We want to sell a floor pump with a pressure gauge to families who keep a few bikes, some balls and a swim ring in a damp shed. They have town and mountain tyres, 5 bar at most. They want a pump that an ordinary adult can use without thinking about it. Plan on 200,000 a year at a shop price near 30 dollars, so it has to leave the factory for about 13.

At 5 bar the push on the handle must stay under 450 N. A flat town tyre (2.2 litres) should reach 3.5 bar in 35 strokes or fewer. People also yank the handle at the top, so allow for 100 N upwards, with a foot holding the pump down. The handle mustn't kick back, and the gauge should read steadily enough to follow while standing and pumping. It has to fit Schrader valves (7.7 mm stem, 8V1 thread) and Presta valves (6 mm stem) with no parts to swap, and fixing it on a valve shouldn't take more than 50 N from the fingers. The ball and swim-ring adapters must stay with the pump. Give it at least 550 mm of hose. Nothing under pressure may burst below 15 bar.

Closed, it goes in a carton that takes 620 mm of height and 200 mm across the handle. Keep it under 1.1 kg, because freight is charged by weight. We're a plastics moulder with a small tube and wire shop. Any cutting on a part after moulding is an extra operation, so I want a reason for each one. Assembly is by hand with simple presses, and we have no skilled fitters.

---

**Strokes against push**

The tyre needs 2.2 × 3.5 = 7.7 litres of free air, so 35 strokes means 220 cm³ a stroke. The push is bore area times pressure, plus ring friction, which I put at about 30 N until it is tested. Together these bracket the bore. I look at common steel tubes with a 1 mm wall. A 35 mm tube has a 33 mm bore: 855 mm² × 0.5 MPa + 30 = 458 N, which is too much. A 25 mm tube has a 23 mm bore. Even at the full 620 mm height, where about 485 mm of stroke fits, it sweeps only 201 cm³ and needs over 38 strokes before any loss. A 28 mm tube would do, but in a taller pump. I take 32 x 1: 707 mm² and 383 N at 5 bar.

With 415 mm of stroke it sweeps 293 cm³, and the pump closes to 550 mm. A 450 N push, less friction, makes 420 / 707 = 0.59 MPa, so I design everything for 6 bar.

The rod is 8 mm C45, 490 mm long. As a pinned strut over its whole length it buckles at about 1,700 N. A 6 mm rod would buckle at about 550 N, too close to 450.

The piston needs a seal and an intake valve, and one O-ring does both. It is 24.5 x 3, in a groove 6 mm wide. On the upstroke friction drags it down to a 23 mm waist, where it lies loose and air passes under it through two notches. On the downstroke it climbs a cone to a 24.7 mm root and is squeezed 12%. A separate intake valve would add parts and cost.

**Where the air waits**

A gauge fed straight from the barrel would drop to zero at every upstroke. I put a reservoir of nearly 70 cm³ beside the barrel, with the gauge on top, its dial about 132 mm above the floor. The reservoir must lie after the check valve. Ahead of it, it would hold back 68 × 3.5 = 238 cm³ of free air each stroke at 3.5 bar, and little would reach the tyre. The check valve is a 6 mm rubber ball in a funnel, lifting 1.5 mm under a loose retainer. It also keeps the tyre's air from kicking the handle back.

The way from barrel to ball is kept narrow: a slot 4.6 mm wide and a 4.4 mm duct. I estimate 10 cm³ of dead space in all. That costs about 17 cm³ a stroke on average, which leaves 276 cm³. With the reservoir's own 238 cm³ to fill once, that makes 29 strokes.

At 6 bar the reservoir is pushed off its 34.6 mm seal with 940 × 0.6 = 564 N. A moulded thread would need an unscrewing core in the base's mould. I use a bayonet with four lugs, turned 42 degrees under lips in the base, with about 1.5 mm of overlap. A small screw in a slot stops it turning back and carries no thrust. My estimate for the lug roots at 15 bar is a little over 80 MPa. That rules out ABS and makes both pieces PA6-GF30, good for about 110 MPa when conditioned.

The gauge is bought, with a G1/8 stud in a nut moulded into the roof. It is screwed to its stop and turned back, by less than one turn, until the dial faces the user. A rubber sleeve on the end of the stud seals over that turn, so nobody has to fit shims.

**Holding a thin tube**

A thread would want about 1.5 mm of wall. That adds some 0.2 kg and takes the pump to 1.14 kg, over the limit. So the tube keeps its 1 mm and has no threads. Its foot is rolled into a groove of the base, below an O-ring, and an acetal ring covers the rolled part. At the top, a guide cap snaps into two 8 mm holes, which the handle's boss hides. Rubber buffers meet this cap at both ends of the stroke; the lower end comes 4.5 mm before the piston would strike the base.

The base could be cast in aluminium, but moulded nylon suits our shop and the 13 dollars better. The handle is polypropylene, 174 mm wide for two palms of about 85 mm, with hollow grips closed by welded plugs. Three ribs cross its boss from grip to grip and keep it round under load. The stirrup is 3.5 mm spring wire. It lies on the floor in use and folds 81.5 degrees against the barrel.

**Two valves, one hose end**

One port with a seal to turn round is a part to swap, so the chuck has two ports. With the lever open, their rubber seals have bores of 7.8 and 6.1 mm and slip over the stems. The lever's cam then drives a pressure plate 2 mm against both seals, about 200 N in all, and they grip. The cam passes a high corner and rests on a flat. The contact lies at most 3.7 mm off the pivot, so the torque stays within 0.74 N·m, or 11 N at 65 mm; friction may bring it to nearly 20 N.

The unused port would leak, so a rubber ball on a stalk hangs between two seats, and escaping air draws it on to the open side. The hose goes straight into the plate, and the chuck's body holds no air. The needle and the tapered nozzle ride on the lever's tail.

**Making it**

At 200,000 a year the plastic pieces are injection moulded, the port seals and selector compression moulded, and the buffers and the gauge's sleeve cut from rubber tube. The barrel is sawn, drilled, phosphated and powder coated outside. Rod and stirrup are zinc plated. Gauge, hose, O-rings, balls, nuts, screw, rivet and needle are bought.

Two mouldings are cut afterwards. The base's barrel groove is turned, because a mould line across that O-ring would leak, and the barrel is rolled over it for good. The eye that holds the needle is tapped, because a moulded thread there would need an unscrewing core. The piston's groove does keep its mould line: a leak there costs a little stroke and no tyre pressure.

Assembly starts with the base: weld its duct plugs, fit the O-ring and barrel, roll the foot and press on the ring. Then come ball, O-ring, retainer, the reservoir with its gauge, the lock screw, and the housing with its window. The greased plunger goes in, the cap snaps home, the second buffer follows, and the handle is screwed on with thread locker. Hose, chuck and stirrup come last, then a leak test on every pump.

**Check against the brief**

- Push at 5 bar: met, 383 N, with friction to be tested.
- Strokes to 3.5 bar: met by calculation, 29.
- 100 N upwards: to be tested. The cap's buttons bear at only 7 MPa and the stirrup's wire reaches at most about 1,050 MPa. But the stirrup is hinged, so the shoe must cover its legs; on the far end alone it lets the base lift. Halfway along the legs, a push of 100 × 88 / 44 = 200 N holds it down. So the stirrup needs a tread on each leg there, clear of the barrel when folded, which isn't in the model yet.
- No kick: open. At 5 bar the dead space can lift a released handle by up to 10 × 5 / 7.07 = 7 cm, so the slot and the piston's hollow must shrink. They make up only about half of that space, so a trial must show whether the rest still kicks.
- Steady gauge, legible when standing: provided for, to be tested.
- Both valves, nothing to swap: the two ports fit 7.7 and 6 mm stems. Grip on the stem, and whether the ball shuts the empty port, to be tested.
- Finger force: met by calculation, nearly 20 N with friction, against 50.
- Adapters kept with the pump: met, on the lever's tail.
- Hose: met, about 615 mm between the nuts, against 550.
- 15 bar: to be tested. The barrel sees only 1.5 × 15 / 1 = 23 MPa; the lugs and lips decide, and a weld line may fall near two lips. This nylon keeps only about half its strength there, so the base's gate must keep the line away. The hose is rated for 20 bar, but the gauge reads only to 10, so it belongs in that trial too.
- Carton: met, 550 and 174 mm in 620 and 200.
- Mass: met, 0.94 kg of 1.1.
- Damp shed: coated and plated steel, to be tested.
- 13 dollars: not costed; that takes quotes, and moulding and assembly times. The rolled joint, the single piston ring and the moulded base serve it.
- Cutting after moulding: two operations, with the reasons above.
- Hand assembly: snaps, presses and a bayonet serve it; the time is to be tested.

Some weak spots stay open. There is no relief valve; the client must be asked about one. Narrow road tyres, which often have Presta valves, want 8 bar; that takes 596 N on this bore, and I don't claim it. The reservoir's O-ring passes the lock screw's slot on its way in, so it must be greased, and trials must show it uncut. The hose nuts are strained close to their limit as they snap on, once; if any crack, their 0.4 mm hooks must shrink. Left alone, the pump stands on a level floor but tips at about 5 degrees; whether that calls for a wider base is also for the client.

design.py (build123d, millimetres) builds the pieces and their assembly, and ends with product, the parts list, where each made piece names the folder of its shop programs. Its other words: bodies: what moves as one, the first standing still; joins: how the copies of a body hold; joints: a tree, each at 0 in the pose drawn; holds_by: the pair that keeps a setting, or hand, or load; flexible: thin and springy; stops: copies that meet at the end of a range; followers: pushed along until they touch; springs: their two ends; order: each copy with the way it comes from, and how far; show: about six seconds of the product at work; set: formed after fitting; tube: a soft hose that may be pinched shut; limbs: a latch, tab or flap that bends as part of its piece; yearly: how many are made in a year; spec: the ratings, loads, sizes and flows of such a product; turn: leaves its place by turning. Part 1 of 2:

FILE: design.py
"""Floor pump with a side reservoir, a gauge and a twin-port lever chuck."""
from math import cos, degrees, pi, radians, sin, sqrt, tan

from build123d import *

HEIGHT = 550
DRAFT = 1  # degrees; long cores have half of it
SLOPE = tan(radians(DRAFT))
SNAP, PLAY = 0.4, 0.05  # a side: how far a catch holds, and the room round what it holds
# Ultrasonic shear joints: a plug is this much a side wider than the bore under it, and is drawn before the horn sinks it this far
WELD_STOCK, WELD_TRAVEL = 0.25, 1

# Barrel: drawn tube 32 x 1 to EN 10305-2; its bore is phosphated and has silicone grease
BARREL_D, BORE, BARREL_L, BARREL_Z = 32, 30, 494, 23
MOUTH_D, MOUTH_L = 30.8, 1.5  # 15 degree lead-ins, wider than the O-rings that enter them
CRIMP, CRIMP_L, CRIMP_END = 0.9, 1.8, 3.1  # its foot is rolled into a groove of the base, under the foot ring
RING_D, RING_H = 36, 4.5

# Base
DECK, WALL, SHOULDER = 8, 2.5, 21
NOSE_X, TAIL_X, WAIST, TAIL_W, WEB_TOP = 19, -83, 28, 17, 18
NECK_D, SOCKET_D, TANK_X, OUTLET_X = 33, 47, -45, -76
SPIGOT_TOP, SPIGOT_CORE = 41, 22.4
GROOVE_Z, GROOVE_W, GROOVE_D = 34, 2.7, 26.7  # for O-ring 26 x 2
DUCT_D, DUCT_Z, PORT_D, DRAIN_X, KEEL = 4.4, 4, 3.5, TANK_X - 8.5, 8.6
PLUG_D, PLUG_HEAD, PLUG_L = DUCT_D + 2 * WELD_STOCK, 2, 3.5
WELL_D, WELL_SEAT, WELL_STEP = 26.9, 31.4, 14  # the check valve's well, with a step for O-ring 31 x 2
BALL_D, BALL_LIFT, SEAT_APEX, RETAINER_T = 6, 1.5, 5.5, 1.5
BALL_Z, WELL_TOP = SEAT_APEX + BALL_D / sqrt(2), WELL_STEP + GROOVE_W

# Reservoir: an eighth of a turn takes its four lugs under the socket's lips, and a screw in a slot between two of them keeps it from turning back
TANK_D, TANK_H = 42, 80
TANK_BORE, TANK_NECK_D, TANK_FOOT = 34.6, 39.8, DECK + 0.3
LUGS, LUG_D, LUG_FLATS, LUG_TOP, LUG_PLAY, LUG_ROOT = 4, 43.2, 36.4, 15, 0.15, 0.6
LIP_START, LIP_STOP, LIP_END, LUG_TURN = -6.8, 7.3, 8.8, 42
LOCK_D, LOCK_L, LOCK_PILOT, LOCK_BOSS, LOCK_Y, LOCK_Z = 2.2, 9.5, 1.75, 5.5, 26, 11

# Gauge and its housing
HOUSING_D, BAND_D, HOUSING_H, BAND_H, HOUSING_Z = 47, 48.5, 48, 14, 92
LEDGE_Z, LEDGE_D, LEDGE_T = 95, 39.6, 2  # a ledge in the housing lies on the reservoir's shoulder, under two barbs
WINDOW_D, WINDOW_T, WINDOW_SEAT = 42.5, 1.5, 46.3
WINDOW_FLAT = 0.4  # a flat toward the barrel keeps its gate off the housing
GAUGE_D, GAUGE_DEPTH, GAUGE_NECK, GAUGE_FLATS = 39, 26, 8, 14
GAUGE_THREAD, GAUGE_PITCH, GAUGE_STUD = 9.73, 0.907, 8  # G1/8
GAUGE_HOLE, GAUGE_NUT_TOP, GAUGE_NUT_AF, GAUGE_NUT_H = 10, TANK_H - 3, 17, 4.5  # its nut is moulded into the roof
# The stud is screwed down to the rim of its pocket, and turned back until the dial faces the user: one turn at most, as drawn. A rubber sleeve seals over that turn
SLEEVE_D, SLEEVE_BORE, SLEEVE_H, SLEEVE_SQUEEZE = 8, 5, 6, 0.75
GAUGE_Z = SHOULDER + GAUGE_NUT_TOP - GAUGE_NUT_H + GAUGE_STUD + GAUGE_PITCH
SLEEVE_Z = GAUGE_Z - GAUGE_STUD - SLEEVE_H + SLEEVE_SQUEEZE

# Handle, from its top; its boss comes down over the barrel. Rows: x, underside, top (and width)
BOSS_D, BOSS_H, DOME_H, GRIP_END, GRIP_W, GRIP_BLEND = 38, 48, 9.5, 87, 26, 3
GRIP = [(4, -35, -5.5), (28, -35.5, -5.5), (44, -37.5, -5), (56, -38, -3), (68, -38.5, -0.5), (80, -38.5, 0), (92, -38.5, 0)]
SCALLOP, FINGER, FIRST_RIDGE = 2.2, 16, 36  # depth, pitch and start of the finger scallops
GRIP_CORE = [(12, -32.3, -8.2, 19.2), (44, -34, -7.5, 20), (68, -34.9, -3, 21.7), (84, -35.3, -2.6, 22.2)]
HUB_D, RIBS, RIB_PITCH, RIB_DROP = 19, 3, 10, 3  # ribs cross the boss from grip to grip and keep it round; they reach down past the hub, clear of the buffer's bulge
HUB_SLOT = (6, 2)
END_H, END_W, END_Z, END_T = 35.5, 23, -19.5, 3
NUT_AF, NUT_H, TALL_NUT_H, NUT_TOP = 13, 6.8, 12, -4  # M8 nuts to ISO 4032 and DIN 6330

# Guide cap: a plug in the barrel, with two sprung buttons in holes that the handle's boss covers
CAP_T, CAP_L, CAP_WALL, CAP_RIBS, VENT_D, VENT_R = 2.5, 28, 2.3, 4, 3.6, 9.9
BUTTON_HOLE, BUTTON_Z, TONGUE_ROOT, TONGUE_W, TONGUE_SLOT = 8, -8, -20.5, 11, 2
CAP_Z = BARREL_Z + BARREL_L

# Plunger, with a rubber buffer for each end of the stroke
ROD_D, ROD_L, ROD_PITCH, ROD_THREAD = 8, 490, 1.25, 13
PISTON_D, PISTON_ROOT, PISTON_WAIST, PISTON_H, PISTON_GROOVE, PISTON_FLANGE = 29.6, 24.7, 23, 20.5, 6, 2
PISTON_RING, PISTON_CORD, PISTON_NUT = 24.5, 3, 9
ROD_SEAT = PISTON_NUT + 0.5  # the rod's hole ends at the nut's lower face
BUFFER_D, BUFFER_BORE, BUFFER_H = 16, 7.5, 8
RING_SHIFT = PISTON_GROOVE - PISTON_CORD
ROD_Z = HEIGHT + NUT_TOP - 1 - ROD_L  # its tip stays 1 short of the handle's roof
PISTON_Z = ROD_Z - ROD_SEAT
BUFFER_Z = PISTON_Z + PISTON_H
STROKE = CAP_Z - CAP_L - BUFFER_Z - BUFFER_H

# Stirrup
WIRE_D, WIRE_BEND, STIRRUP_L, STIRRUP_W, JOGGLE = 3.5, 7, 88, 45, (20, 44)
PIVOT_Z, STIRRUP_FOLD, PIVOT_BOSS, PIVOT_SPAN = 6.5, 81.5, 9, 36
PIVOT_L, PIVOT_HOLE = 12.5, 3.7

# Hose and its two spigots. Each nut is pushed home on a stout boss, which takes a side pull off the barbs, and snaps behind a flange
HOSE_D, HOSE_BORE, BARB_BORE = 7, 4, 2.6
STUB_D, STUB_FLATS, FLANGE_D, FLANGE_Z, FLANGE_TOP, HOSE_SEAT, BARB_END = 9, 6, 10.2, 3, 4.5, 11.5, 18.5
BARB_L = 2.5
HOSE_END = HOSE_SEAT + 0.7  # the hose stops on the radius at the tail's root
HOSE_NUT_D, HOSE_NUT_L, HOSE_NUT_GAP = 14, 20, 0.7
HOOK_W = 3.5  # two windows let the mould form the nut's hooks
HOSE_BENDS = [((OUTLET_X, 0, 66), 65), ((-67, 31, 104), 40), ((-19, 43, 118), 100), ((57, 33, 114), 360), ((141, 18, 92), 235),
              ((198, 0, 59), 195), ((246, -37, 10), 38), ((216, -94, 1.7), 115), ((161, -133, 9), 65)]

# Chuck: x across the ports, y from the face to the lever. The hose goes straight into the pressure plate, so the body holds no air
CHUCK_W, CHUCK_T, CHUCK_L, CHUCK_R, FACE_T = 27, 15, 37, 6.5, 2
PORT_X, SCHRADER, PRESTA = 6.25, 7.7, 6  # stems of the 8V1 Schrader valve (at +x) and the Presta valve
PORT_MOUTH, INLET_Y, LEVER_Y = 8.5, 21.5, 31
# Seals of 55 Shore A: stem, outside, rear bore. They slip on a stem until the cam presses them, with about 200 N in all
SCHRADER_SEAL, PRESTA_SEAL = (SCHRADER, 11, 8.3), (PRESTA, 10, 7.3)
SEAL_L, SEAL_GRIP, SEAL_PRELOAD, STOP_D, STOP_T = 12, 5.5, 0.2, 5.6, 1.2
POCKET, PLATE_L, PLATE_PLAY = 11.2, 13, 0.1
ROOM, SCHRADER_ROOM, PRESTA_ROOM = (5.6, 7.2), 5.2, 11  # the plate's rooms for the valves' tips
PIN_L = SEAL_L - SEAL_GRIP - 0.3  # with the lever open, its pin stays behind the stop for the Schrader valve's rim
SELECTOR_D, SELECTOR_Y, SELECTOR_Z, SELECTOR_STALK, SEAT_BITE = 4, 3.8, -1.4, 1, 0.15  # the ball swings until it bites into a seat
SEAT_D, SEAT_X, SEAT_PLUG_D = 2.2, 2.4, 2.5  # one pin forms both seats, and a ball shuts its way in
CHAMBER, STOPPER_Z, STOPPER_FIT = (1.4, 8.8), 3.2, 0.2
SELECTOR_SWING = degrees((SEAT_X + SEAT_BITE - sqrt(SELECTOR_D**2 - SEAT_D**2) / 2) / (STOPPER_Z - SELECTOR_Z))
PLATE_Y, PLATE_T = FACE_T + SEAL_L, POCKET - 2 * PLATE_PLAY
CAM_OPEN, CAM_LIFT, LEVER_THROW = LEVER_Y - PLATE_Y - PLATE_L, 2, 80
LEVER_T, LEVER_SET, ARM_L, RIVET_D = 9, 14, 36, 3
NOZZLE_AT, NEEDLE_AT, HOLDER_LEAN, HOLDER_T, NOZZLE_D = (2.7, 54), 65.5, 20, 8.5, 9.5
STALK_D, STALK_END, STALK_SEAT, BARB = 7.5, 45, 8.5, 2.4  # two barbs on the lever's stalk catch in the holder
NOZZLE_WAIST, CLIP_WALL, SPINE, GUSSET = 7, 1.1, (-5.1, -0.6), 2.7
SCHRADER_PITCH = 0.794  # the needle's 8V1 shank screws into the holder's eye
CHUCK = Pos(73, -149, 7.85) * Rot(Z=-6) * Rot(X=9) * Rot(Y=-5)

UP = (Align.CENTER, Align.CENTER, Align.MIN)
DOWN = (Align.CENTER, Align.CENTER, Align.MAX)
HOLDER = Rot(Z=-LEVER_SET) * Rot(Y=-HOLDER_LEAN)
CHUCK_INLET = Pos(CHUCK_W / 2, INLET_Y, 0) * Rot(Y=90)
BASE_OUTLET = Pos(OUTLET_X, 0, DECK)
LOCK = Pos(TANK_X, LOCK_Y, LOCK_Z) * Rot(X=-90)


def at(place, x, y, z):
    return tuple((place * Pos(x, y, z)).position)


def spin(points, place=Location(), mode=Mode.ADD):
    """Revolves (radius, height) points about the z axis of a place; a third number rounds that corner."""
    with BuildSketch(Plane(place * Plane.XZ.location)) as half:
        Polygon(*[point[:2] for point in points], align=None)
        for r, z, radius in [point for point in points if len(point) == 3]:
            fillet(half.vertices().sort_by_distance((r, z))[0], radius)
    revolve(half.sketch, Axis(place.position, place.z_axis.direction), mode=mode)


def hose_spigot(root):
    """Outline of the boss with its flange, and of the tail with two barbs for hose 4 x 7."""
    stub, flange, tail, barb = STUB_D / 2, FLANGE_D / 2, HOSE_BORE / 2 + 0.2, HOSE_BORE / 2 + 0.5
    return [(0, root), (stub + 0.5, root), (stub, root + 0.5, 1), (stub, FLANGE_Z), (flange, FLANGE_Z), (flange, FLANGE_Z + 0.6), (stub, FLANGE_TOP),
            (stub - (HOSE_SEAT - FLANGE_TOP) * SLOPE / 2, HOSE_SEAT, 0.3), (tail + 0.5, HOSE_SEAT, 0.8),
            (tail, BARB_END - 2 * BARB_L), (barb, BARB_END - 2 * BARB_L), (tail, BARB_END - BARB_L), (barb, BARB_END - BARB_L), (tail, BARB_END), (0, BARB_END)]


def hose_bore(root):
    return [(0, root), (BARB_BORE / 2 - (BARB_END - root) * SLOPE / 2, root), (BARB_BORE / 2, BARB_END), (0, BARB_END)]


def ovals(rows):
    """Sections across x."""
    sections = []
    for x, low, high, width in rows:
        with BuildSketch(Plane.YZ.offset(x)) as oval:
            with Locations((0, (low + high) / 2)):
                Ellipse(width / 2, (high - low) / 2)
        sections.append(oval.sketch.face())
    return sections


def grip_rows():
    """The grip's rows at quarters of a finger's width, with the scallops in its underside."""
    low, top = [Spline([(row[0], row[k]) for row in GRIP]) for k in (1, 2)]
    for x in range(GRIP[0][0] + 4, GRIP[-1][0], FINGER // 4):
        under, over = [line.intersect(Plane.YZ.offset(x))[0].Y for line in (low, top)]
        yield x, under - SCALLOP / 2 * cos(2 * pi * (x - FIRST_RIDGE) / FINGER) * (x > FIRST_RIDGE - FINGER / 2), over, GRIP_W


def end_oval(depth, grow):
    return (GRIP_END - depth, END_Z - END_H / 2 - grow, END_Z + END_H / 2 + grow, END_W + 2 * grow)


def make_nut(height=NUT_H, flats=NUT_AF, bore=ROD_D):
    with BuildPart() as nut:
        with BuildSketch():
            RegularPolygon(flats / 2, 6, major_radius=False)
        extrude(amount=height)
        spin([(bore / 2, 0), (flats / 2, 0), (flats / 2 + 1.4, 0.8), (flats / 2 + 1.4, height - 0.8), (flats / 2, height), (bore / 2, height)], mode=Mode.INTERSECT)
    return nut.part


def make_handle():
    r, hub, nut, rows = BOSS_D / 2, CAP_Z + CAP_T + BUFFER_H - HEIGHT, NUT_TOP - TALL_NUT_H, list(grip_rows())
    wall, ribs = r - WALL, hub - RIB_DROP
    with BuildPart() as handle:
        with BuildSketch(Plane.XZ):
            with Locations((0, -DOME_H)):
                Ellipse(r, DOME_H)
                Rectangle(BOSS_D, BOSS_H - DOME_H, align=(Align.CENTER, Align.MAX))
            split(bisect_by=Plane.YZ)
        boss = revolve(axis=Axis.Z)
        loft(ovals(rows))
        fillet(handle.edges(Select.NEW), GRIP_BLEND)
        Box(GRIP_END, 2 * BOSS_D, 4 * BOSS_H, align=(Align.MIN, Align.CENTER, Align.CENTER), mode=Mode.INTERSECT)
        with BuildPart(mode=Mode.SUBTRACT):  # hollow, with a guide and a shear step for the end plug
            loft(ovals(GRIP_CORE), ruled=True)
            for oval in ovals([end_oval(END_T, PLAY), end_oval(END_T + WELD_TRAVEL, -WELD_STOCK)]):
                extrude(oval, END_T + 1)
            add(boss, mode=Mode.SUBTRACT)
        mirror(about=Plane.YZ)
        with BuildPart(mode=Mode.SUBTRACT):  # cored between wall and hub, but for the ribs
            with BuildSketch(Plane.XY.offset(ribs)):
                Circle(wall)
                Circle(HUB_D / 2, mode=Mode.SUBTRACT)
                with GridLocations(0, RIB_PITCH, 1, RIBS):
                    Rectangle(BOSS_D, WALL, mode=Mode.SUBTRACT)
            extrude(amount=-ribs, taper=DRAFT / 2)
            fillet(edges().group_by(Axis.Z, tol_digits=0)[1], WALL / 4)
            spin([(0, ribs), (wall + 0.2, ribs), (wall + 0.2, -10.4, 4), (13, -6.3, 4), (9, -4.4), (0, -4.4)], mode=Mode.INTERSECT)
            spin([(0, hub), (0, -BOSS_H), (r - 1.5, -BOSS_H), (r - 2.1, 1.5 - BOSS_H), (wall + 0.2, ribs), (14.5, ribs), (11.5, hub)])
            with BuildSketch(Plane.XY.offset(hub)):  # under the nut, two slots core the hub along the outer ribs
                with GridLocations(0, 2 * RIB_PITCH - WALL - HUB_SLOT[1], 1, 2):
                    SlotOverall(*HUB_SLOT)
            extrude(amount=nut - 1 - hub, taper=DRAFT)
        spin([(0, hub), (ROD_D / 2 + 0.3, hub), (ROD_D / 2 + 0.1, nut), (ROD_D / 2, nut), (ROD_D / 2, NUT_TOP), (0, NUT_TOP)], mode=Mode.SUBTRACT)
        add(make_nut(TALL_NUT_H).moved(Pos(0, 0, nut)), mode=Mode.SUBTRACT)
    return handle.part


def make_end_plug():
    with BuildPart() as plug:
        with BuildSketch():
            Ellipse(END_H / 2, END_W / 2)
        extrude(amount=END_T)
        with BuildSketch():
            Ellipse(END_H / 2 - 2, END_W / 2 - 2)
        extrude(amount=END_T - 1.8, mode=Mode.SUBTRACT)
    return plug.part


def make_rod():
    with BuildPart() as rod:
        Cylinder(ROD_D / 2, ROD_L, align=UP)
        chamfer(rod.edges().filter_by(GeomType.CIRCLE), 0.5)
    return rod.part


def make_guide_cap():
    guide, r, plug, button = ROD_D / 2 + 0.15, BARREL_D / 2, BORE / 2 - 0.05, BUTTON_HOLE / 2 - PLAY
    foot, tongue = plug - CAP_L * SLOPE / 2, BUTTON_Z + button + 0.5 - TONGUE_ROOT
    with BuildPart() as cap:
        spin([(guide, CAP_T), (r - 1.8, CAP_T), (r, 0.7), (r, 0), (plug, 0), (foot, 1 - CAP_L), (foot - 0.5, -CAP_L), (plug - CAP_WALL + 0.3, -CAP_L), (plug - CAP_WALL, 0, 0.6),
              (7.2, 0, 0.8), (6.9, -CAP_L), (guide + 0.3, -CAP_L)])
        with BuildSketch():  # ribs carry both end stops from the hub to the sleeve
            with PolarLocations(5.5, CAP_RIBS, 180 / CAP_RIBS):
                Rectangle(8.5, 1.8, align=(Align.MIN, Align.CENTER))
        extrude(amount=1 - CAP_L, taper=DRAFT / 2)
        with PolarLocations(VENT_R, CAP_RIBS):
            Cylinder(VENT_D / 2, 2 * CAP_T, mode=Mode.SUBTRACT)
        for side in (Plane.XZ, Plane.XZ.rotated((0, 0, 180))):
            with BuildSketch(side.offset(VENT_R)):  # a slot frees each tongue
                with Locations((0, TONGUE_ROOT)):
                    Rectangle(TONGUE_W + 2 * TONGUE_SLOT, tongue + TONGUE_SLOT, align=(Align.CENTER, Align.MIN))
                    Rectangle(TONGUE_W, tongue, align=(Align.CENTER, Align.MIN), mode=Mode.SUBTRACT)
                fillet(vertices(), 0.5)
            extrude(amount=r, mode=Mode.SUBTRACT)
        with BuildPart():  # the buttons, ramped below
            with Locations((0, 0, BUTTON_Z)):
                Cylinder(button, BARREL_D, rotation=(90, 0, 0))
            spin([(plug - 1, 0), (r - 0.1, 0), (r - 0.1, BUTTON_Z), (plug - 0.3, BUTTON_Z - button), (plug - 1, BUTTON_Z - button - 1)], mode=Mode.INTERSECT)
    return cap.part


def make_sleeve(d, bore, height):
    with BuildPart() as sleeve:
        Cylinder(d / 2, height, align=UP)
        Hole(bore / 2)
    return sleeve.part


def make_piston():
    """Its ring hugs the bore: it lies free round the waist on intake, and climbs the cone on to the root to seal against a whole flange."""
    r, root, waist, top, rod = PISTON_D / 2, PISTON_ROOT / 2, PISTON_WAIST / 2, PISTON_FLANGE + PISTON_GROOVE, ROD_D / 2 + 0.1
    floor, nut_top = PISTON_NUT, PISTON_NUT + NUT_H
    with BuildPart() as piston:
        spin([(0, floor - WALL), (9, floor - WALL, 1), (9.2, 0), (r - 1, 0), (r - 0.5, PISTON_FLANGE), (waist, PISTON_FLANGE), (waist, top - 4.2), (root, top - 2.2), (root, top), (r, top),
              (r, top + WALL), (9.8, top + WALL, 1), (9.6, PISTON_H, 1), (rod, PISTON_H), (rod, nut_top), (ROD_D / 2, nut_top), (ROD_D / 2, floor), (0, floor)])
        add(make_nut().moved(Pos(0, 0, PISTON_NUT)), mode=Mode.SUBTRACT)
        with PolarLocations(waist - 0.4, 2, 90):  # air passes under the ring when it lies low in the groove
            Box(5, 6, PISTON_FLANGE + PISTON_CORD / 2, align=(Align.MIN, Align.CENTER, Align.MIN), mode=Mode.SUBTRACT)
    return piston.part


def make_barrel(crimp=CRIMP):
    r, bore, mouth = BARREL_D / 2, BORE / 2, MOUTH_D / 2
    with BuildPart() as barrel:
        spin([(mouth - crimp, 0), (r - crimp, 0), (r - crimp, CRIMP_L + 0.3), (r, CRIMP_END + 0.3), (r, BARREL_L), (mouth, BARREL_L), (bore, BARREL_L - MOUTH_L),
              (bore, CRIMP_END), (bore - crimp, CRIMP_L), (bore - crimp, MOUTH_L)])
        with Locations(Plane.XZ), Locations((0, BARREL_L + BUTTON_Z)):
            Hole(BUTTON_HOLE / 2)
    return barrel.part


def make_foot_ring():
    r, bore = RING_D / 2, BARREL_D / 2 - 0.04
    with BuildPart() as ring:
        spin([(bore + 0.3, 0), (r, 0), (r - 0.1, RING_H, 0.8), (bore, RING_H), (bore, 1)])
    return ring.part


def plinth(inset):
    """The base's plan between its round parts."""
    nose, tail, w, t = NOSE_X - inset, TAIL_X + inset, WAIST / 2 - inset, TAIL_W / 2 - inset
    with BuildSketch() as plan:
        Polygon((nose, -w), (nose, w), (TANK_X - 10, w), (tail, t), (tail, -t), (TANK_X - 10, -w), align=None)
        fillet(plan.vertices().group_by(Axis.X)[0], 7 - inset)
        fillet(plan.vertices().group_by(Axis.X)[-1], 10 - inset)
    return plan.sketch


def bayonet(inner, outer, start, end):
    """Four parts of a ring, on the diagonals; start and end are measured across each diagonal."""
    with BuildSketch() as parts:
        Circle(outer / 2)
        Circle(inner / 2, mode=Mode.SUBTRACT)
        with PolarLocations(0, LUGS, 180 / LUGS), Locations((start, 0)):
            Rectangle(end - start, outer, align=(Align.MIN, Align.MIN), mode=Mode.INTERSECT)
    return parts.sketch


def lip_windows():
    """Openings in the socket's floor, under its lips. They round each lip's root, and relieve its edge for the lug's."""
    inner, neck, outer, top = TANK_BORE / 2 + 0.75, TANK_NECK_D / 2, LUG_D / 2 + 0.35, LUG_TOP + LUG_PLAY
    with BuildPart() as windows:
        with BuildSketch(Pos(TANK_X, 0)):
            add(bayonet(TANK_BORE, SOCKET_D, LIP_START - 0.2, LIP_STOP))
        extrude(amount=top + LUG_ROOT, taper=DRAFT / 2)
        spin([(inner, 0), (outer, 0), (outer - 0.15, top, 0.5), (neck + LUG_ROOT, top), (neck, top + LUG_ROOT), (inner + 0.15, top + LUG_ROOT)], Pos(TANK_X, 0), Mode.INTERSECT)
    return windows.part


def pivot_outline(outside=0):
    """A stirrup hole along z; its mouth follows the wire's bend, which presses on it."""
    bend, mouth = STIRRUP_W / 2 - WIRE_BEND, PIVOT_SPAN / 2
    flare = WIRE_BEND - sqrt((WIRE_BEND - WIRE_D / 2)**2 - (mouth - bend)**2)
    return [(0, KEEL), (PIVOT_HOLE / 2, KEEL), (PIVOT_HOLE / 2, bend + 0.8), (flare, mouth), (flare, mouth + outside + 1), (0, mouth + outside + 1)]

def make_base():
    tank, land, lean, hollow = Pos(TANK_X, 0), BORE / 2, SHOULDER * SLOPE, DECK - WALL
    socket, well, core, lip = LUG_D / 2 + LUG_PLAY, TANK_BORE / 2 - 0.1, SPIGOT_CORE / 2, TANK_NECK_D + 2 * LUG_PLAY
    with BuildPart() as base:
        extrude(plinth(0), DECK, taper=DRAFT)
        with BuildSketch(Plane.YZ):  # two webs tie the barrel's neck to the reservoir's socket
            with Locations((0, DECK)), GridLocations(WAIST - WALL - 2 * DECK * SLOPE, 0, 2, 1):
                Trapezoid(WALL, WEB_TOP - DECK, 90 - DRAFT, align=(Align.CENTER, Align.MIN))
        extrude(amount=TANK_X)
        spin([(0, 0), (NECK_D / 2 + lean, 0), (NECK_D / 2, BARREL_Z), (land - CRIMP, BARREL_Z), (land - CRIMP, BARREL_Z + CRIMP_L), (land, BARREL_Z + CRIMP_END),
              (land, GROOVE_Z), (GROOVE_D / 2, GROOVE_Z), (GROOVE_D / 2, GROOVE_Z + GROOVE_W), (land, GROOVE_Z + GROOVE_W), (land, SPIGOT_TOP - 1), (land - 0.5, SPIGOT_TOP), (0, SPIGOT_TOP)])
        with BuildSketch(Plane.XZ):  # bosses for the stirrup
            Trapezoid(PIVOT_BOSS, PIVOT_Z + PIVOT_BOSS / 2, 90 - DRAFT, align=(Align.CENTER, Align.MIN))
            fillet(vertices().group_by(Axis.Y)[-1], 4)
        extrude(amount=PIVOT_SPAN / 2, both=True)
        spin([(0, 0), (SOCKET_D / 2 + lean, 0), (SOCKET_D / 2, SHOULDER), (0, SHOULDER)], tank)
        with BuildSketch(Plane.XZ):  # boss for the lock screw
            with Locations((TANK_X, 0)):
                Trapezoid(LOCK_BOSS, LOCK_Z + LOCK_BOSS / 2, 90 - DRAFT, align=(Align.CENTER, Align.MIN))
            fillet(vertices().group_by(Axis.Y)[-1], 2)
        extrude(amount=-LOCK_Y)
        spin(hose_spigot(0), BASE_OUTLET)
        with BuildPart(mode=Mode.SUBTRACT):  # cored from below, beside a keel that holds the ducts
            extrude(plinth(WALL), hollow, taper=DRAFT)
            spin([(0, 0), (SOCKET_D / 2 - WALL, 0), (SOCKET_D / 2 - WALL - 0.1, hollow, 1), (0, hollow)], tank)
            spin([(0, 0), (14, 0), (13.7, BARREL_Z - 6, 2), (core + 0.2, BARREL_Z - 3, 2), (core, SPIGOT_TOP - WALL, 1), (0, SPIGOT_TOP - WALL)])
            with BuildSketch(Plane.YZ):
                Trapezoid(KEEL, SPIGOT_TOP, 90 + DRAFT / 2, align=(Align.CENTER, Align.MIN))
            extrude(amount=-TAIL_X, both=True, mode=Mode.SUBTRACT)
            with BuildSketch(Plane.XZ):  # ribs under the reservoir's floor
                with Locations((TANK_X, 0)), GridLocations(12, 0, 2, 1):
                    Trapezoid(1.6, DECK, 90 + DRAFT, align=(Align.CENTER, Align.MIN))
            extrude(amount=SOCKET_D, both=True, mode=Mode.SUBTRACT)
            with BuildSketch():  # the stirrup's bosses go on inside
                with PolarLocations(core + 0.6, 2, 90):
                    Rectangle(4, PIVOT_BOSS - 2, align=(Align.MIN, Align.CENTER))
            extrude(amount=BARREL_Z, taper=-DRAFT / 2, mode=Mode.SUBTRACT)
        spin([(socket + 0.15, SHOULDER), (socket, DECK), (well + 0.05, DECK), (well - 0.02, WELL_STEP), (WELL_SEAT / 2, WELL_STEP), (WELL_SEAT / 2, WELL_TOP), (WELL_D / 2, WELL_TOP),
              (WELL_D / 2 - 0.15, DECK, 1), (DECK - SEAT_APEX, DECK), (PORT_D / 2, SEAT_APEX + PORT_D / 2), (PORT_D / 2, DUCT_Z), (0, DUCT_Z), (0, SHOULDER)], tank, Mode.SUBTRACT)  # socket, well and funnel seat
        with BuildSketch(Pos(TANK_X, 0, DECK)):  # the lips, each with a stop at its end
            add(bayonet(lip - 0.1, LUG_D + 2, LIP_START, LIP_END))
        extrude(amount=SHOULDER - DECK, taper=DRAFT / 2)
        add(lip_windows(), mode=Mode.SUBTRACT)
        spin([(0, -LOCK_L - 0.7), (LOCK_PILOT / 2, -LOCK_L - 0.7), (LOCK_PILOT / 2, 0), (0, 0)], LOCK, Mode.SUBTRACT)
        spin(hose_bore(DUCT_Z - DECK), BASE_OUTLET, Mode.SUBTRACT)
        with BuildSketch(Plane.XY.offset(SPIGOT_TOP)):  # a narrow way down keeps the dead volume small
            SlotOverall(SPIGOT_CORE, 4.6)
        extrude(amount=DUCT_Z + 1 - SPIGOT_TOP, taper=DRAFT / 2, mode=Mode.SUBTRACT)
        with Locations((DRAIN_X, 0, DUCT_Z)):
            Cylinder(PORT_D / 2, DECK - DUCT_Z, align=UP, mode=Mode.SUBTRACT)
        for mouth, length in DUCTS:
            spin(duct_outline(length), mouth, Mode.SUBTRACT)
        for turn in (-90, 90):
            spin(pivot_outline(), Pos(0, 0, PIVOT_Z) * Rot(X=turn), Mode.SUBTRACT)
    return base.part


# Barrel to check valve, and reservoir to hose: each duct's mouth and length
DUCTS = [(Pos(NOSE_X, 0, DUCT_Z) * Rot(Y=-90), NOSE_X - TANK_X + 2), (Pos(TAIL_X, 0, DUCT_Z) * Rot(Y=90), DRAIN_X - TAIL_X + 2)]


def duct_outline(length, outside=0):
    guide = PLUG_D / 2 + PLAY
    return [(0, -outside), (guide, -outside), (guide, PLUG_HEAD), (DUCT_D / 2, PLUG_HEAD), (DUCT_D / 2 - length * SLOPE / 2, length), (0, length)]


def make_duct_plug():
    with BuildPart() as plug:
        spin([(0, 0), (PLUG_D / 2, 0), (PLUG_D / 2, PLUG_HEAD), (DUCT_D / 2 - 0.1, PLUG_HEAD), (DUCT_D / 2 - 0.4, PLUG_L), (0, PLUG_L)])
    return plug.part


def make_ball(d):
    with BuildPart() as ball:
        Sphere(d / 2)
    return ball.part


def make_ball_retainer():
    """A loose lid on the well, which also closes the O-ring's groove. The reservoir's ribs keep it down."""
    r, rim, stop = TANK_BORE / 2 - 0.2, WELL_D / 2 - 0.15, BALL_Z + BALL_LIFT + BALL_D / 2 - WELL_TOP
    with BuildPart() as retainer:
        spin([(0, stop), (1.2, stop), (1.3, 0), (rim - 1.6, 0), (rim - 1.5, -2), (rim - 0.2, -2), (rim, 0), (r, 0), (r - 0.1, RETAINER_T), (0, RETAINER_T)])
        with BuildSketch():  # four fins guide the ball and let the air round it
            with PolarLocations(BALL_D / 2 + 0.2, 4, 45):
                Rectangle(3.5, 1.5, align=(Align.MIN, Align.CENTER))
        extrude(amount=DECK + 0.4 - WELL_TOP, taper=DRAFT / 2)
        with PolarLocations(8.5, 4):
            Hole(2)
    return retainer.part


def make_reservoir():
    r, neck, bore, hole, pocket = TANK_D / 2, TANK_NECK_D / 2, TANK_BORE / 2, GAUGE_HOLE / 2, SLEEVE_D / 2 + 0.25
    foot, lug, ledge, floor, ribs = (z - SHOULDER for z in (TANK_FOOT, LUG_TOP, LEDGE_Z, SLEEVE_Z, WELL_TOP + RETAINER_T + 0.1))
    head, nut, roof = LEDGE_D / 2 - 0.6, GAUGE_NUT_TOP - GAUGE_NUT_H, TANK_H - 3
    with BuildPart() as reservoir:
        spin([(bore, ribs), (bore, foot + 2), (bore + 0.6, foot), (neck, foot), (neck, 0), (r, 0), (r, ledge), (head, ledge), (head, TANK_H, 2), (hole + 0.1, TANK_H), (hole, nut), (pocket, nut),
              (pocket - 0.05, floor), (1.2, floor), (1.2, floor - 2.2), (pocket + 2.3, floor - 2.2, 1), (pocket + 2.4, nut - 2.3, 0.8), (12, nut - 2.3, 1.5), (12.2, roof, 1), (bore - 0.7, roof, 1.5)])
        add(make_nut(GAUGE_NUT_H, GAUGE_NUT_AF, GAUGE_THREAD).moved(Pos(0, 0, nut)), mode=Mode.SUBTRACT)
        with BuildPart():  # the lugs are the corners that four flats leave of a collar, so their ends run out into the neck
            spin([(neck - 1, foot), (LUG_D / 2, foot), (LUG_D / 2, lug, 0.3), (neck, lug, LUG_ROOT), (neck, lug + 1), (neck - 1, lug + 1)])
            Box(LUG_FLATS, LUG_FLATS, TANK_H, mode=Mode.INTERSECT)
        with BuildSketch(Plane.XY.offset(ribs)):  # ribs over the ball retainer
            with PolarLocations(bore - 1.3, 4, 45):
                Rectangle(1.8, 1.3, align=(Align.MIN, Align.CENTER))
        extrude(amount=roof + 0.5 - ribs, taper=-DRAFT / 2)
        with BuildPart():  # two barbs for the housing
            spin([(head - 1, ledge + LEDGE_T + PLAY), (LEDGE_D / 2 + SNAP, ledge + LEDGE_T + PLAY), (LEDGE_D / 2 + SNAP, ledge + LEDGE_T + 0.7), (head - 1, TANK_H - 0.3)])
            Box(10, TANK_D, TANK_H, align=UP, mode=Mode.INTERSECT)
        with BuildSketch(Plane.XZ):  # a slot for the lock screw, so that the lips take all the thrust
            with Locations((0, LOCK_Z - LUG_PLAY - SHOULDER)):
                SlotOverall(LOCK_D + 1, LOCK_D + 0.2, rotation=90)
        extrude(amount=-r, mode=Mode.SUBTRACT)
    return reservoir.part


def make_gauge_housing():
    r, band, skirt, ledge = HOUSING_D / 2, BAND_D / 2, TANK_D / 2 + 0.3, LEDGE_Z - HOUSING_Z
    bore, rebate = LEDGE_D / 2 + SNAP, WINDOW_D / 2 + 0.15
    with BuildPart() as housing:
        spin([(skirt, 0), (band - 1, 0), (band, 2), (band - 0.2, BAND_H), (r + 0.1, BAND_H + 0.8), (r - 0.3, HOUSING_H, 1), (rebate, HOUSING_H), (rebate, WINDOW_SEAT), (bore + 0.4, WINDOW_SEAT),
              (bore, ledge + LEDGE_T), (LEDGE_D / 2, ledge + LEDGE_T), (LEDGE_D / 2, ledge), (skirt - 0.1, ledge)])
    return housing.part


def make_window():
    with BuildPart() as window:
        Cylinder(WINDOW_D / 2, WINDOW_T, align=UP)
        split(bisect_by=Plane.YZ.offset(WINDOW_D / 2 - WINDOW_FLAT), keep=Keep.BOTTOM)
    return window.part


def make_gauge_stem():
    with BuildPart() as stem:
        Box(GAUGE_FLATS, GAUGE_FLATS, GAUGE_NECK, align=UP)
        Cylinder(GAUGE_THREAD / 2, GAUGE_STUD, align=DOWN)
        chamfer(stem.edges().group_by(Axis.Z)[0], GAUGE_PITCH / 2)
        Cylinder(2, GAUGE_STUD + 2, align=DOWN)
        Cylinder(1, GAUGE_STUD + 4, align=DOWN, mode=Mode.SUBTRACT)
    return stem.part


def make_gauge_case():
    with BuildPart() as case:
        with Locations((0, 0, GAUGE_NECK)):
            Cylinder(GAUGE_D / 2 - 1, GAUGE_DEPTH, align=UP)
        fillet(case.edges().group_by(Axis.Z)[0], 2)
        with Locations((0, 0, GAUGE_NECK + GAUGE_DEPTH)):
            Cylinder(GAUGE_D / 2, 6, align=DOWN)
            fillet(case.edges().group_by(Axis.Z)[-1], 0.9)
            Cylinder(GAUGE_D / 2 - 2.5, 5, align=DOWN, mode=Mode.SUBTRACT)
    return case.part


def make_gauge_dial():
    with BuildPart() as dial:
        with BuildSketch(Plane.XY.offset(GAUGE_NECK + GAUGE_DEPTH - 5)):
            Circle(GAUGE_D / 2 - 2.6)
            with PolarLocations(15, 51, -45, 270, endpoint=True):
                Rectangle(1.2, 0.2, mode=Mode.SUBTRACT)
            with PolarLocations(14.5, 11, -45, 270, endpoint=True):
                Rectangle(2.4, 0.5, mode=Mode.SUBTRACT)
        extrude(amount=0.5)
    return dial.part


def make_gauge_pointer():
    with BuildPart() as pointer:
        with BuildSketch(Plane.XY.offset(GAUGE_NECK + GAUGE_DEPTH - 4.3)):
            Circle(2)
            Polygon((-1, -5), (1, -5), (0.15, 14), (-0.15, 14), align=None, rotation=135)
        extrude(amount=0.5)
    return pointer.part


def make_lock_screw():
    r = LOCK_D / 2
    with BuildPart() as screw:
        spin([(0, -LOCK_L), (0.25, -LOCK_L), (r, 1.8 - LOCK_L), (r, 0), (2.1, 0), (2.1, 1.8, 0.8), (0, 1.8)])
        with Locations((0, 0, 1.8)), PolarLocations(0, 2, angular_range=180):
            Box(2, 0.5, 0.9, align=DOWN, mode=Mode.SUBTRACT)
    return screw.part


def make_o_ring(bore, cord):
    with BuildPart() as ring:
        Torus((bore + cord) / 2, cord / 2)
    return ring.part


def stirrup_corners():
    """The wire's corners, from one pivot end round the tread to the other."""
    y, floor = STIRRUP_W / 2, WIRE_D / 2 - PIVOT_Z
    leg = [(0, y - PIVOT_L, 0), (0, y, 0), (JOGGLE[0], y, 0), (JOGGLE[1], y, floor), (STIRRUP_L, y, floor)]
    return [Vector(p) for p in leg + [(x, -y, z) for x, y, z in reversed(leg)]]


def make_stirrup():
    with BuildPart() as stirrup:
        with BuildLine() as path:
            FilletPolyline(*stirrup_corners(), radius=WIRE_BEND)
        with BuildSketch(Plane(stirrup_corners()[0], z_dir=(0, 1, 0))):
            Circle(WIRE_D / 2)
        sweep(path=path.wire())
    return stirrup.part


def hook_windows(length=HOSE_NUT_D):
    """Two windows in a hose nut's skirt, each over the back of a hook."""
    with BuildPart() as windows:
        with BuildSketch(Plane.XY.offset(FLANGE_Z - HOSE_NUT_GAP - PLAY)):
            with PolarLocations(FLANGE_D / 2 - SNAP - 0.4, 2):
                Rectangle(length, HOOK_W, align=(Align.MIN, Align.CENTER))
        extrude(amount=FLANGE_TOP - FLANGE_Z + PLAY)
    return windows.part


def make_hose_nut():
    r, skirt, throat, hook = HOSE_NUT_D / 2, FLANGE_D / 2 + 0.1, HOSE_D / 2 - 0.1, FLANGE_D / 2 - SNAP
    bore, step, end = STUB_D / 2, FLANGE_TOP - HOSE_NUT_GAP, HOSE_SEAT - HOSE_NUT_GAP + 0.2
    with BuildPart() as nut:
        spin([(skirt + 0.1, 0), (r, 0), (r - 0.2, 11.5, 3), (5.2, 15, 2), (5.1, HOSE_NUT_L), (throat + 0.5, HOSE_NUT_L), (throat, BARB_END), (throat + 0.05, BARB_END - 5.5),
              (throat + 0.6, end), (bore - (end - step) * SLOPE / 2, end), (bore, step), (skirt, step)])
        with BuildPart():
            spin([(skirt + 0.1, 0), (r - 1, 0), (r - 1, FLANGE_Z), (hook, FLANGE_Z), (hook, 1.4)])
            Box(HOSE_NUT_D, HOOK_W - 0.2, 2 * FLANGE_Z, mode=Mode.INTERSECT)
        add(hook_windows(), mode=Mode.SUBTRACT)
    return nut.part


def make_hose():
    corners, radii = zip(*HOSE_BENDS)
    start = at(BASE_OUTLET, 0, 0, HOSE_END)
    end = [at(CHUCK * CHUCK_INLET, 0, 0, z) for z in (HOSE_NUT_L + 10, HOSE_END)]
    with BuildPart() as hose:
        with BuildLine() as path:
            FilletPolyline(start, *corners, *end, radius=[*radii, 65])
        with BuildSketch(Plane(start)):
            Circle(HOSE_D / 2)
            Circle(HOSE_BORE / 2, mode=Mode.SUBTRACT)
        sweep(path=path.wire())
    return hose.part


def across(y):
    """The chuck's section plane at y; it looks toward the face."""
    return Plane.XZ.offset(-y)


def pocket_at(y):
    return POCKET + (y - PLATE_Y) * SLOPE


def lever_outline():
    """The cam's two flats, the heel that stops it when open, and the arm."""
    throw, locked = radians(LEVER_THROW), CAM_OPEN + CAM_LIFT
    tip = [Vector(x, ARM_L).rotate(Axis.Z, -LEVER_SET) for x in (STALK_D / 2 + 0.4, -STALK_D / 2 - 0.4)]
    corner = Vector((CAM_OPEN * cos(throw) - locked) / sin(throw), -CAM_OPEN)
    return [corner, Vector(12.5, -CAM_OPEN), Vector(12.5, -1.5), Vector(8, 2), *tip, Vector(-3, -locked).rotate(Axis.Z, -LEVER_THROW)]


def lever_hollow():
    side = [(2.2, ARM_L - 3.5), (0.9, ARM_L - 2), (0.9, STALK_END - BARB - 0.8)]  # it runs on as a slot in the stalk
    tip = [Vector(x, y).rotate(Axis.Z, -LEVER_SET) for x, y in side + [(-x, y) for x, y in reversed(side)]]
    return [(3.5, -2.2), (8.6, -2.2), (6.2, 1.4), *tip, (-3.3, 3.5), (1.8, 3.5), (3.5, 1.8)]


def chuck_room(end):
    """A pocket for each seal and one for the plate, a slot for its spigot, and the slot between the ears whose ends stop the lever both ways."""
    far, near = [p.rotate(Axis.Z, LEVER_THROW) + Vector(0, LEVER_Y) for p in lever_outline()[-2:]]
    heel, clear = LEVER_Y - CAM_OPEN, CAM_LIFT + 0.5
    with BuildPart() as room:
        with BuildSketch():
            Polygon(near, (near.X, heel), (CHUCK_W, heel), (CHUCK_W, end), (far.X, end), far, align=None)
        extrude(amount=CHUCK_T, both=True)
        with BuildSketch(across(PLATE_Y)):
            Rectangle(3 * CHUCK_W, POCKET + 0.1)
        extrude(amount=PLATE_Y - end, taper=-DRAFT / 2, mode=Mode.INTERSECT)
        for y in (PLATE_Y - clear, end):
            with BuildSketch(across(y)):
                SlotCenterToCenter(2 * PORT_X, pocket_at(y))
        loft()
        with BuildSketch(across(INLET_Y - STUB_D / 2 - clear)):
            Rectangle(CHUCK_W, STUB_FLATS + 0.2, align=(Align.MIN, Align.CENTER))
        extrude(amount=INLET_Y - end, taper=-DRAFT / 2)
        for x, (_, d, _) in ((PORT_X, SCHRADER_SEAL), (-PORT_X, PRESTA_SEAL)):
            spin([(0, FACE_T), (d / 2 - 0.03, FACE_T), (d / 2 + 0.06, PLATE_Y - clear), (0, PLATE_Y - clear)], Pos(x, 0) * Rot(X=-90))
    return room.part


def make_chuck_body():
    w, heel = CHUCK_W / 2, LEVER_Y - CAM_OPEN
    with BuildPart() as body:
        with BuildSketch(across(0)):
            RectangleRounded(CHUCK_W, CHUCK_T, CHUCK_R)
        extrude(amount=-CHUCK_L)
        fillet(body.faces().sort_by(Axis.Y)[0].edges(), 1.2)
        with BuildSketch() as plan:
            Polygon((-w - 1, -1), (w + 1, -1), (w + 1, heel), (w - 2.5, heel), (w - 2.5, CHUCK_L), (-w - 1, CHUCK_L), align=None)
            fillet(plan.vertices().group_by(Axis.Y)[-1].sort_by(Axis.X)[0], 11)
            fillet(plan.vertices().group_by(Axis.Y)[-1].sort_by(Axis.X)[-1], 2)
        extrude(amount=CHUCK_T, both=True, mode=Mode.INTERSECT)
        add(chuck_room(CHUCK_L + 10), mode=Mode.SUBTRACT)
        for x, stem in ((PORT_X, SCHRADER), (-PORT_X, PRESTA)):  # two equal mouths lead the stems in
            spin([(0, 0), (PORT_MOUTH / 2, 0), (stem / 2 + 0.25, FACE_T / 2), (stem / 2 + 0.25, FACE_T), (0, FACE_T)], Pos(x, 0) * Rot(X=-90), Mode.SUBTRACT)
        with Locations((0, LEVER_Y)):
            Hole(RIVET_D / 2 + 0.05)
    return body.part


def make_port_seal(stem, d, rear, stop=None):
    """The front grips the stem; the thinner rear has room to bulge, and so limits the cam's force. A Schrader valve's rim ends on the stop."""
    r, grip, end = d / 2, stem / 2 + 0.05, SEAL_L + SEAL_PRELOAD
    lip = [(stop / 2, SEAL_GRIP), (stop / 2, SEAL_GRIP + STOP_T)] if stop else []
    with BuildPart() as seal:
        spin([(grip + 0.4, 0), (r - 0.3, 0), (r, 0.6), (r, end), (rear / 2, end), (rear / 2, SEAL_GRIP + STOP_T), *reversed(lip), (grip, SEAL_GRIP), (grip, 0.8)])
    return seal.part


def chamber(grow=0):
    """Plan of the selector's chamber."""
    with BuildSketch() as plan:
        with Locations((0, sum(CHAMBER) / 2)):
            RectangleRounded(2 * (SEAT_X + grow), CHAMBER[1] - CHAMBER[0] + 2 * grow, 1 + grow)
    return plan.sketch


def make_pressure_plate():
    inlet, floor = Pos(0, -PLATE_Y) * CHUCK_INLET, SELECTOR_Z - SELECTOR_D / 2 - 0.5
    with BuildPart() as plate:
        with BuildSketch(across(0)):
            SlotCenterToCenter(2 * PORT_X, PLATE_T)
        extrude(amount=-PLATE_L)
        with BuildPart():  # the boss has two flats where it slides in the body's slot
            spin(hose_spigot(-4), inlet)
            with Locations(Plane.XZ), GridLocations(0, STUB_FLATS + STUB_D, 1, 2):
                Box(CHUCK_W + 0.6, STUB_D, 2 * PLATE_L + 2, mode=Mode.SUBTRACT)
        for x, depth in ((PORT_X, SCHRADER_ROOM), (-PORT_X, PRESTA_ROOM)):
            with BuildSketch(across(0)):
                with Locations((x, 0)):
                    SlotOverall(ROOM[1], ROOM[0], rotation=90)
            extrude(amount=-depth, taper=DRAFT / 2, mode=Mode.SUBTRACT)
        spin([(0, -SCHRADER_ROOM), (1.2, -SCHRADER_ROOM), (0.85, PIN_L), (0, PIN_L)], Pos(PORT_X, 0) * Rot(X=90))  # the cam pushes it on to a Schrader valve's core
        extrude(Pos(0, 0, STOPPER_Z) * chamber(), floor - STOPPER_Z, taper=DRAFT / 2, mode=Mode.SUBTRACT)
        extrude(Pos(0, 0, STOPPER_Z) * chamber(0.3), PLATE_T, mode=Mode.SUBTRACT)
        spin(hose_bore(SEAT_X - 0.2 - CHUCK_W / 2), inlet, Mode.SUBTRACT)
        spin([(0, -CHUCK_W / 2), (SEAT_D / 2, -CHUCK_W / 2), (SEAT_D / 2, PORT_X - 1.6), (0, PORT_X - 1.6)], Pos(0, SELECTOR_Y, SELECTOR_Z) * Rot(Y=90), Mode.SUBTRACT)  # both seats
        with Locations((PORT_X + 0.3, SCHRADER_ROOM + 3.7, 3)):  # cored beside the inlet
            Box(4.5, 4.4, 3, align=UP, mode=Mode.SUBTRACT)
        with Locations((PORT_X + 0.3, SCHRADER_ROOM + 3.7, -3)):
            Box(4.5, 4.4, 3, align=DOWN, mode=Mode.SUBTRACT)
    return plate.part

def make_selector_ball():
    """Its stalk holds it midway between the seats, until the air that escapes by the empty port sucks it on to that one. Its root is the chamber's stopper."""
    with BuildPart() as selector:
        extrude(Pos(0, 0, STOPPER_Z) * chamber(0.3 + STOPPER_FIT), PLATE_T / 2 - STOPPER_Z)
        with Locations((0, SELECTOR_Y, SELECTOR_Z)):
            Sphere(SELECTOR_D / 2, rotation=(0, 0, 90))
            Cylinder(SELECTOR_STALK / 2, STOPPER_Z - SELECTOR_Z, align=UP)
    return selector.part


def make_lever():
    half, barb, tip = LEVER_T / 2, STALK_D / 2 + SNAP, STALK_D / 2 - 0.4
    with BuildPart() as lever:
        with BuildSketch() as outline:
            Polygon(*lever_outline(), align=None)
            fillet(outline.vertices().sort_by_distance(lever_outline()[0])[0], 2)  # the cam's high corner, just before the locking flat
            fillet([outline.vertices().sort_by_distance(p)[0] for p in lever_outline()[2:6]], 1.5)
        extrude(amount=half)
        draft(lever.faces().filter_by(Plane.XY, reverse=True), Plane.XY, DRAFT)
        Cylinder(3.3, POCKET / 2, align=UP)
        mirror(about=Plane.XY)
        with Locations(Rot(Z=-LEVER_SET) * Pos(0, STALK_END) * Rot(X=90)):
            Cylinder(STALK_D / 2, STALK_END - ARM_L + 1, align=UP)
        with BuildSketch(Plane.YZ.rotated((0, 0, -LEVER_SET))):
            with Locations((STALK_END - BARB, 0)):
                Polygon((0, -barb), (BARB, -tip), (BARB, tip), (0, barb), align=None)
        extrude(amount=BARB / 2, both=True)
        with BuildSketch(Plane.XY.offset(-half)):  # cored from below
            Polygon(*lever_hollow(), align=None)
        extrude(amount=LEVER_T - 2, taper=DRAFT, mode=Mode.SUBTRACT)
        Hole(RIVET_D / 2 + 0.1)
    return lever.part


def make_adapter_holder():
    """A solid spine carries the thumb's force from the needle's eye to the socket; the nozzle's clip stands beside it."""
    half, socket, waist = HOLDER_T / 2, Pos(0, STALK_END - STALK_SEAT) * Rot(X=-90), NOZZLE_WAIST / 2 + PLAY
    back, front = SPINE
    with BuildPart() as holder:
        with BuildSketch():
            Polygon((back, STALK_END), (front + GUSSET, STALK_END), (front + GUSSET, STALK_END + 2), (front, STALK_END + 2 + GUSSET), (front, NEEDLE_AT), (back, NEEDLE_AT), align=None)
        extrude(amount=half, both=True, taper=DRAFT)
        with Locations(socket):
            Cylinder(STALK_D / 2 + 1.4, STALK_SEAT + 2, align=UP)
        for place, r, lean, mode in ((NOZZLE_AT, waist + CLIP_WALL, -SLOPE, Mode.ADD), ((0, NEEDLE_AT), SCHRADER / 2 + 1.6, -SLOPE, Mode.ADD),
                                     (NOZZLE_AT, waist, SLOPE / 2, Mode.SUBTRACT)):
            spin([(0, -half), (r + lean * half, -half), (r, 0), (r + lean * half, half), (0, half)], Pos(*place), mode)
        with BuildSketch(Plane.YZ.offset(NOZZLE_AT[0]).shift_origin((*NOZZLE_AT, 0))):  # the clip's mouth
            Trapezoid(NOZZLE_WAIST - 2 * SNAP, half, 90 + DRAFT / 2, align=(Align.CENTER, Align.MIN))
            mirror(about=Plane.XZ)
        extrude(amount=NOZZLE_D, mode=Mode.SUBTRACT)
        with Locations((0, NEEDLE_AT)):  # tapped, where the trade unscrews a core
            Hole(SCHRADER / 2)
        with Locations(socket):
            Cylinder(STALK_D / 2 + PLAY, STALK_SEAT, align=UP, mode=Mode.SUBTRACT)
        for side, align in ((1, UP), (-1, DOWN)):  # windows for the barbs, which also set its lean
            with Locations((side * STALK_D / 2 * sin(radians(HOLDER_LEAN)), STALK_END - BARB / 2 - PLAY)):
                Box(BARB + 0.5, BARB + 2 * PLAY, HOLDER_T, align=align, mode=Mode.SUBTRACT)
    return holder.part


def make_rivet():
    r, end = RIVET_D / 2, -CHUCK_T - 0.6
    with BuildPart() as rivet:  # semi-tubular, with its tip rolled over
        spin([(0, 0.9), (1.4, 0.9, 4), (2.75, 0.25), (2.75, 0), (r, 0), (r, -CHUCK_T), (2.25, -CHUCK_T), (2.25, end, 0.4), (1.05, end, 0.5), (1.05, end + 1), (0, end + 1.5)])
    return rivet.part


def make_nozzle():
    r, waist, shank, low = NOZZLE_D / 2, NOZZLE_WAIST / 2, SCHRADER / 2, -HOLDER_T - 0.3  # the shank goes into the Schrader port, the waist into the holder's clip
    with BuildPart() as nozzle:
        spin([(1.2, -18), (2.2, -18), (r, low - 1), (r + 0.7, low - 1), (r + 0.7, low), (waist, low), (waist, 0), (r + 0.7, 0), (r + 0.5, 9), (shank, 10), (shank - 0.1, 18),
              (2.3, 18), (2, -HOLDER_T), (1.3, -14)])
    return nozzle.part


def make_ball_needle():
    shank = SCHRADER / 2  # 8V1 shank
    with BuildPart() as needle:
        spin([(2, -HOLDER_T), (shank, -HOLDER_T), (shank, 0), (shank + 0.4, 0), (shank + 0.4, 4), (1, 7), (1, 28), (0.6, 28.5), (0.6, 3), (2, 2)])
    return needle.part


if __name__ == "__main__":
    TANK, TOP = Pos(TANK_X, 0), Pos(0, 0, HEIGHT)
    GAUGE, PLATE, LEVER = TANK * Pos(0, 0, GAUGE_Z), CHUCK * Pos(0, PLATE_Y), CHUCK * Pos(0, LEVER_Y)
    end_plug, duct_plug, hose_nut, buffer = make_end_plug(), make_duct_plug(), make_hose_nut(), make_sleeve(BUFFER_D, BUFFER_BORE, BUFFER_H)
    assembly = Compound(children=[
        Location() * make_base(),  # Base-1
        *[mouth * duct_plug for mouth, _ in DUCTS],  # Duct plug
        TANK * Pos(0, 0, BALL_Z) * make_ball(BALL_D),  # Check ball-1
        TANK * Pos(0, 0, WELL_TOP) * make_ball_retainer(),  # Ball retainer-1
        TANK * Pos(0, 0, WELL_STEP + GROOVE_W / 2) * make_o_ring(31, 2),  # Reservoir O-ring-1
        TANK * Pos(0, 0, SHOULDER) * make_reservoir(),  # Reservoir-1
        LOCK * make_lock_screw(),  # Lock screw-1
        TANK * Pos(0, 0, SHOULDER + GAUGE_NUT_TOP - GAUGE_NUT_H) * make_nut(GAUGE_NUT_H, GAUGE_NUT_AF, GAUGE_THREAD),  # Gauge nut-1
        TANK * Pos(0, 0, SLEEVE_Z) * make_sleeve(SLEEVE_D, SLEEVE_BORE, SLEEVE_H),  # Gauge seal-1
        GAUGE * make_gauge_stem(),  # Gauge stem-1
        GAUGE * make_gauge_case(),  # Gauge case-1
        GAUGE * make_gauge_dial(),  # Gauge dial-1
        GAUGE * make_gauge_pointer(),  # Gauge pointer-1
        TANK * Pos(0, 0, HOUSING_Z + WINDOW_SEAT) * make_window(),  # Window-1
        TANK * Pos(0, 0, HOUSING_Z) * make_gauge_housing(),  # Gauge housing-1
        Pos(0, 0, GROOVE_Z + GROOVE_W / 2) * make_o_ring(26, 2),  # Barrel O-ring-1
        Pos(0, 0, BARREL_Z) * make_foot_ring(),  # Foot ring-1
        Pos(0, 0, BARREL_Z) * make_barrel(),  # Barrel-1
        Pos(0, 0, CAP_Z) * make_guide_cap(),  # Guide cap-1
        Pos(0, 0, ROD_Z) * make_rod(),  # Rod-1
        Pos(0, 0, PISTON_Z) * make_piston(),  # Piston-1
        Pos(0, 0, PISTON_Z + PISTON_FLANGE + PISTON_GROOVE - PISTON_CORD / 2) * make_o_ring(PISTON_RING, PISTON_CORD),  # Piston O-ring-1
        Pos(0, 0, PISTON_Z + PISTON_NUT) * make_nut(),  # Nut-1
        *[Pos(0, 0, z) * buffer for z in (BUFFER_Z, CAP_Z + CAP_T)],  # Buffer
        TOP * Pos(0, 0, NUT_TOP - TALL_NUT_H) * make_nut(TALL_NUT_H),  # Handle nut-1
        TOP * make_handle(),  # Handle-1
        *[TOP * Rot(Z=turn) * Pos(GRIP_END - END_T, 0, END_Z) * Rot(Y=90) * end_plug for turn in (0, 180)],  # End plug
        Pos(0, 0, PIVOT_Z) * make_stirrup(),  # Stirrup-1
        Location() * make_hose(),  # Hose-1
        *[place * Pos(0, 0, HOSE_NUT_GAP) * hose_nut for place in (BASE_OUTLET, CHUCK * CHUCK_INLET)],  # Hose nut
        CHUCK * make_chuck_body(),  # Chuck body-1
        CHUCK * Pos(PORT_X, FACE_T) * Rot(X=-90) * make_port_seal(*SCHRADER_SEAL, STOP_D),  # Port seal-1
        CHUCK * Pos(-PORT_X, FACE_T) * Rot(X=-90) * make_port_seal(*PRESTA_SEAL),  # Presta seal-1
        PLATE * make_pressure_plate(),  # Pressure plate-1
        PLATE * make_selector_ball(),  # Selector ball-1
        PLATE * Pos(-PORT_X - PLATE_T / 2 + 1.4, SELECTOR_Y, SELECTOR_Z) * make_ball(SEAT_PLUG_D),  # Seat plug-1
        LEVER * make_lever(),  # Lever-1
        LEVER * Pos(0, 0, CHUCK_T / 2) * make_rivet(),  # Rivet-1
        LEVER * HOLDER * make_adapter_holder(),  # Adapter holder-1
        LEVER * HOLDER * Pos(*NOZZLE_AT, HOLDER_T / 2) * make_nozzle(),  # Nozzle-1
        LEVER * HOLDER * Pos(0, NEEDLE_AT, HOLDER_T / 2) * make_ball_needle(),  # Ball needle-1
    ])


def made(folder, material, finish, *threads):
    return {"folder": folder, "material": material, "finish": finish, **({"threads": list(threads)} if threads else {})}


def thread(male, d, pitch, start, end, place=Location()):
    return {"male": male, "d": d, "pitch": pitch, "from": at(place, 0, 0, start), "to": at(place, 0, 0, end)}


def way(place, x, y, z):
    return at(Rot(*place.orientation), x, y, z)


def put(*copies, side=(0, 0, 1), travel=30):
    return {"put": list(copies), "from": list(side), "travel": travel}


BLACK, WHITE, RUBBER = "#1c1c1e plastic", "#eeeeee plastic", "black rubber"
GAUGE_UNIT = "back-entry pressure gauge 40, 0 to 10 bar, G1/8"
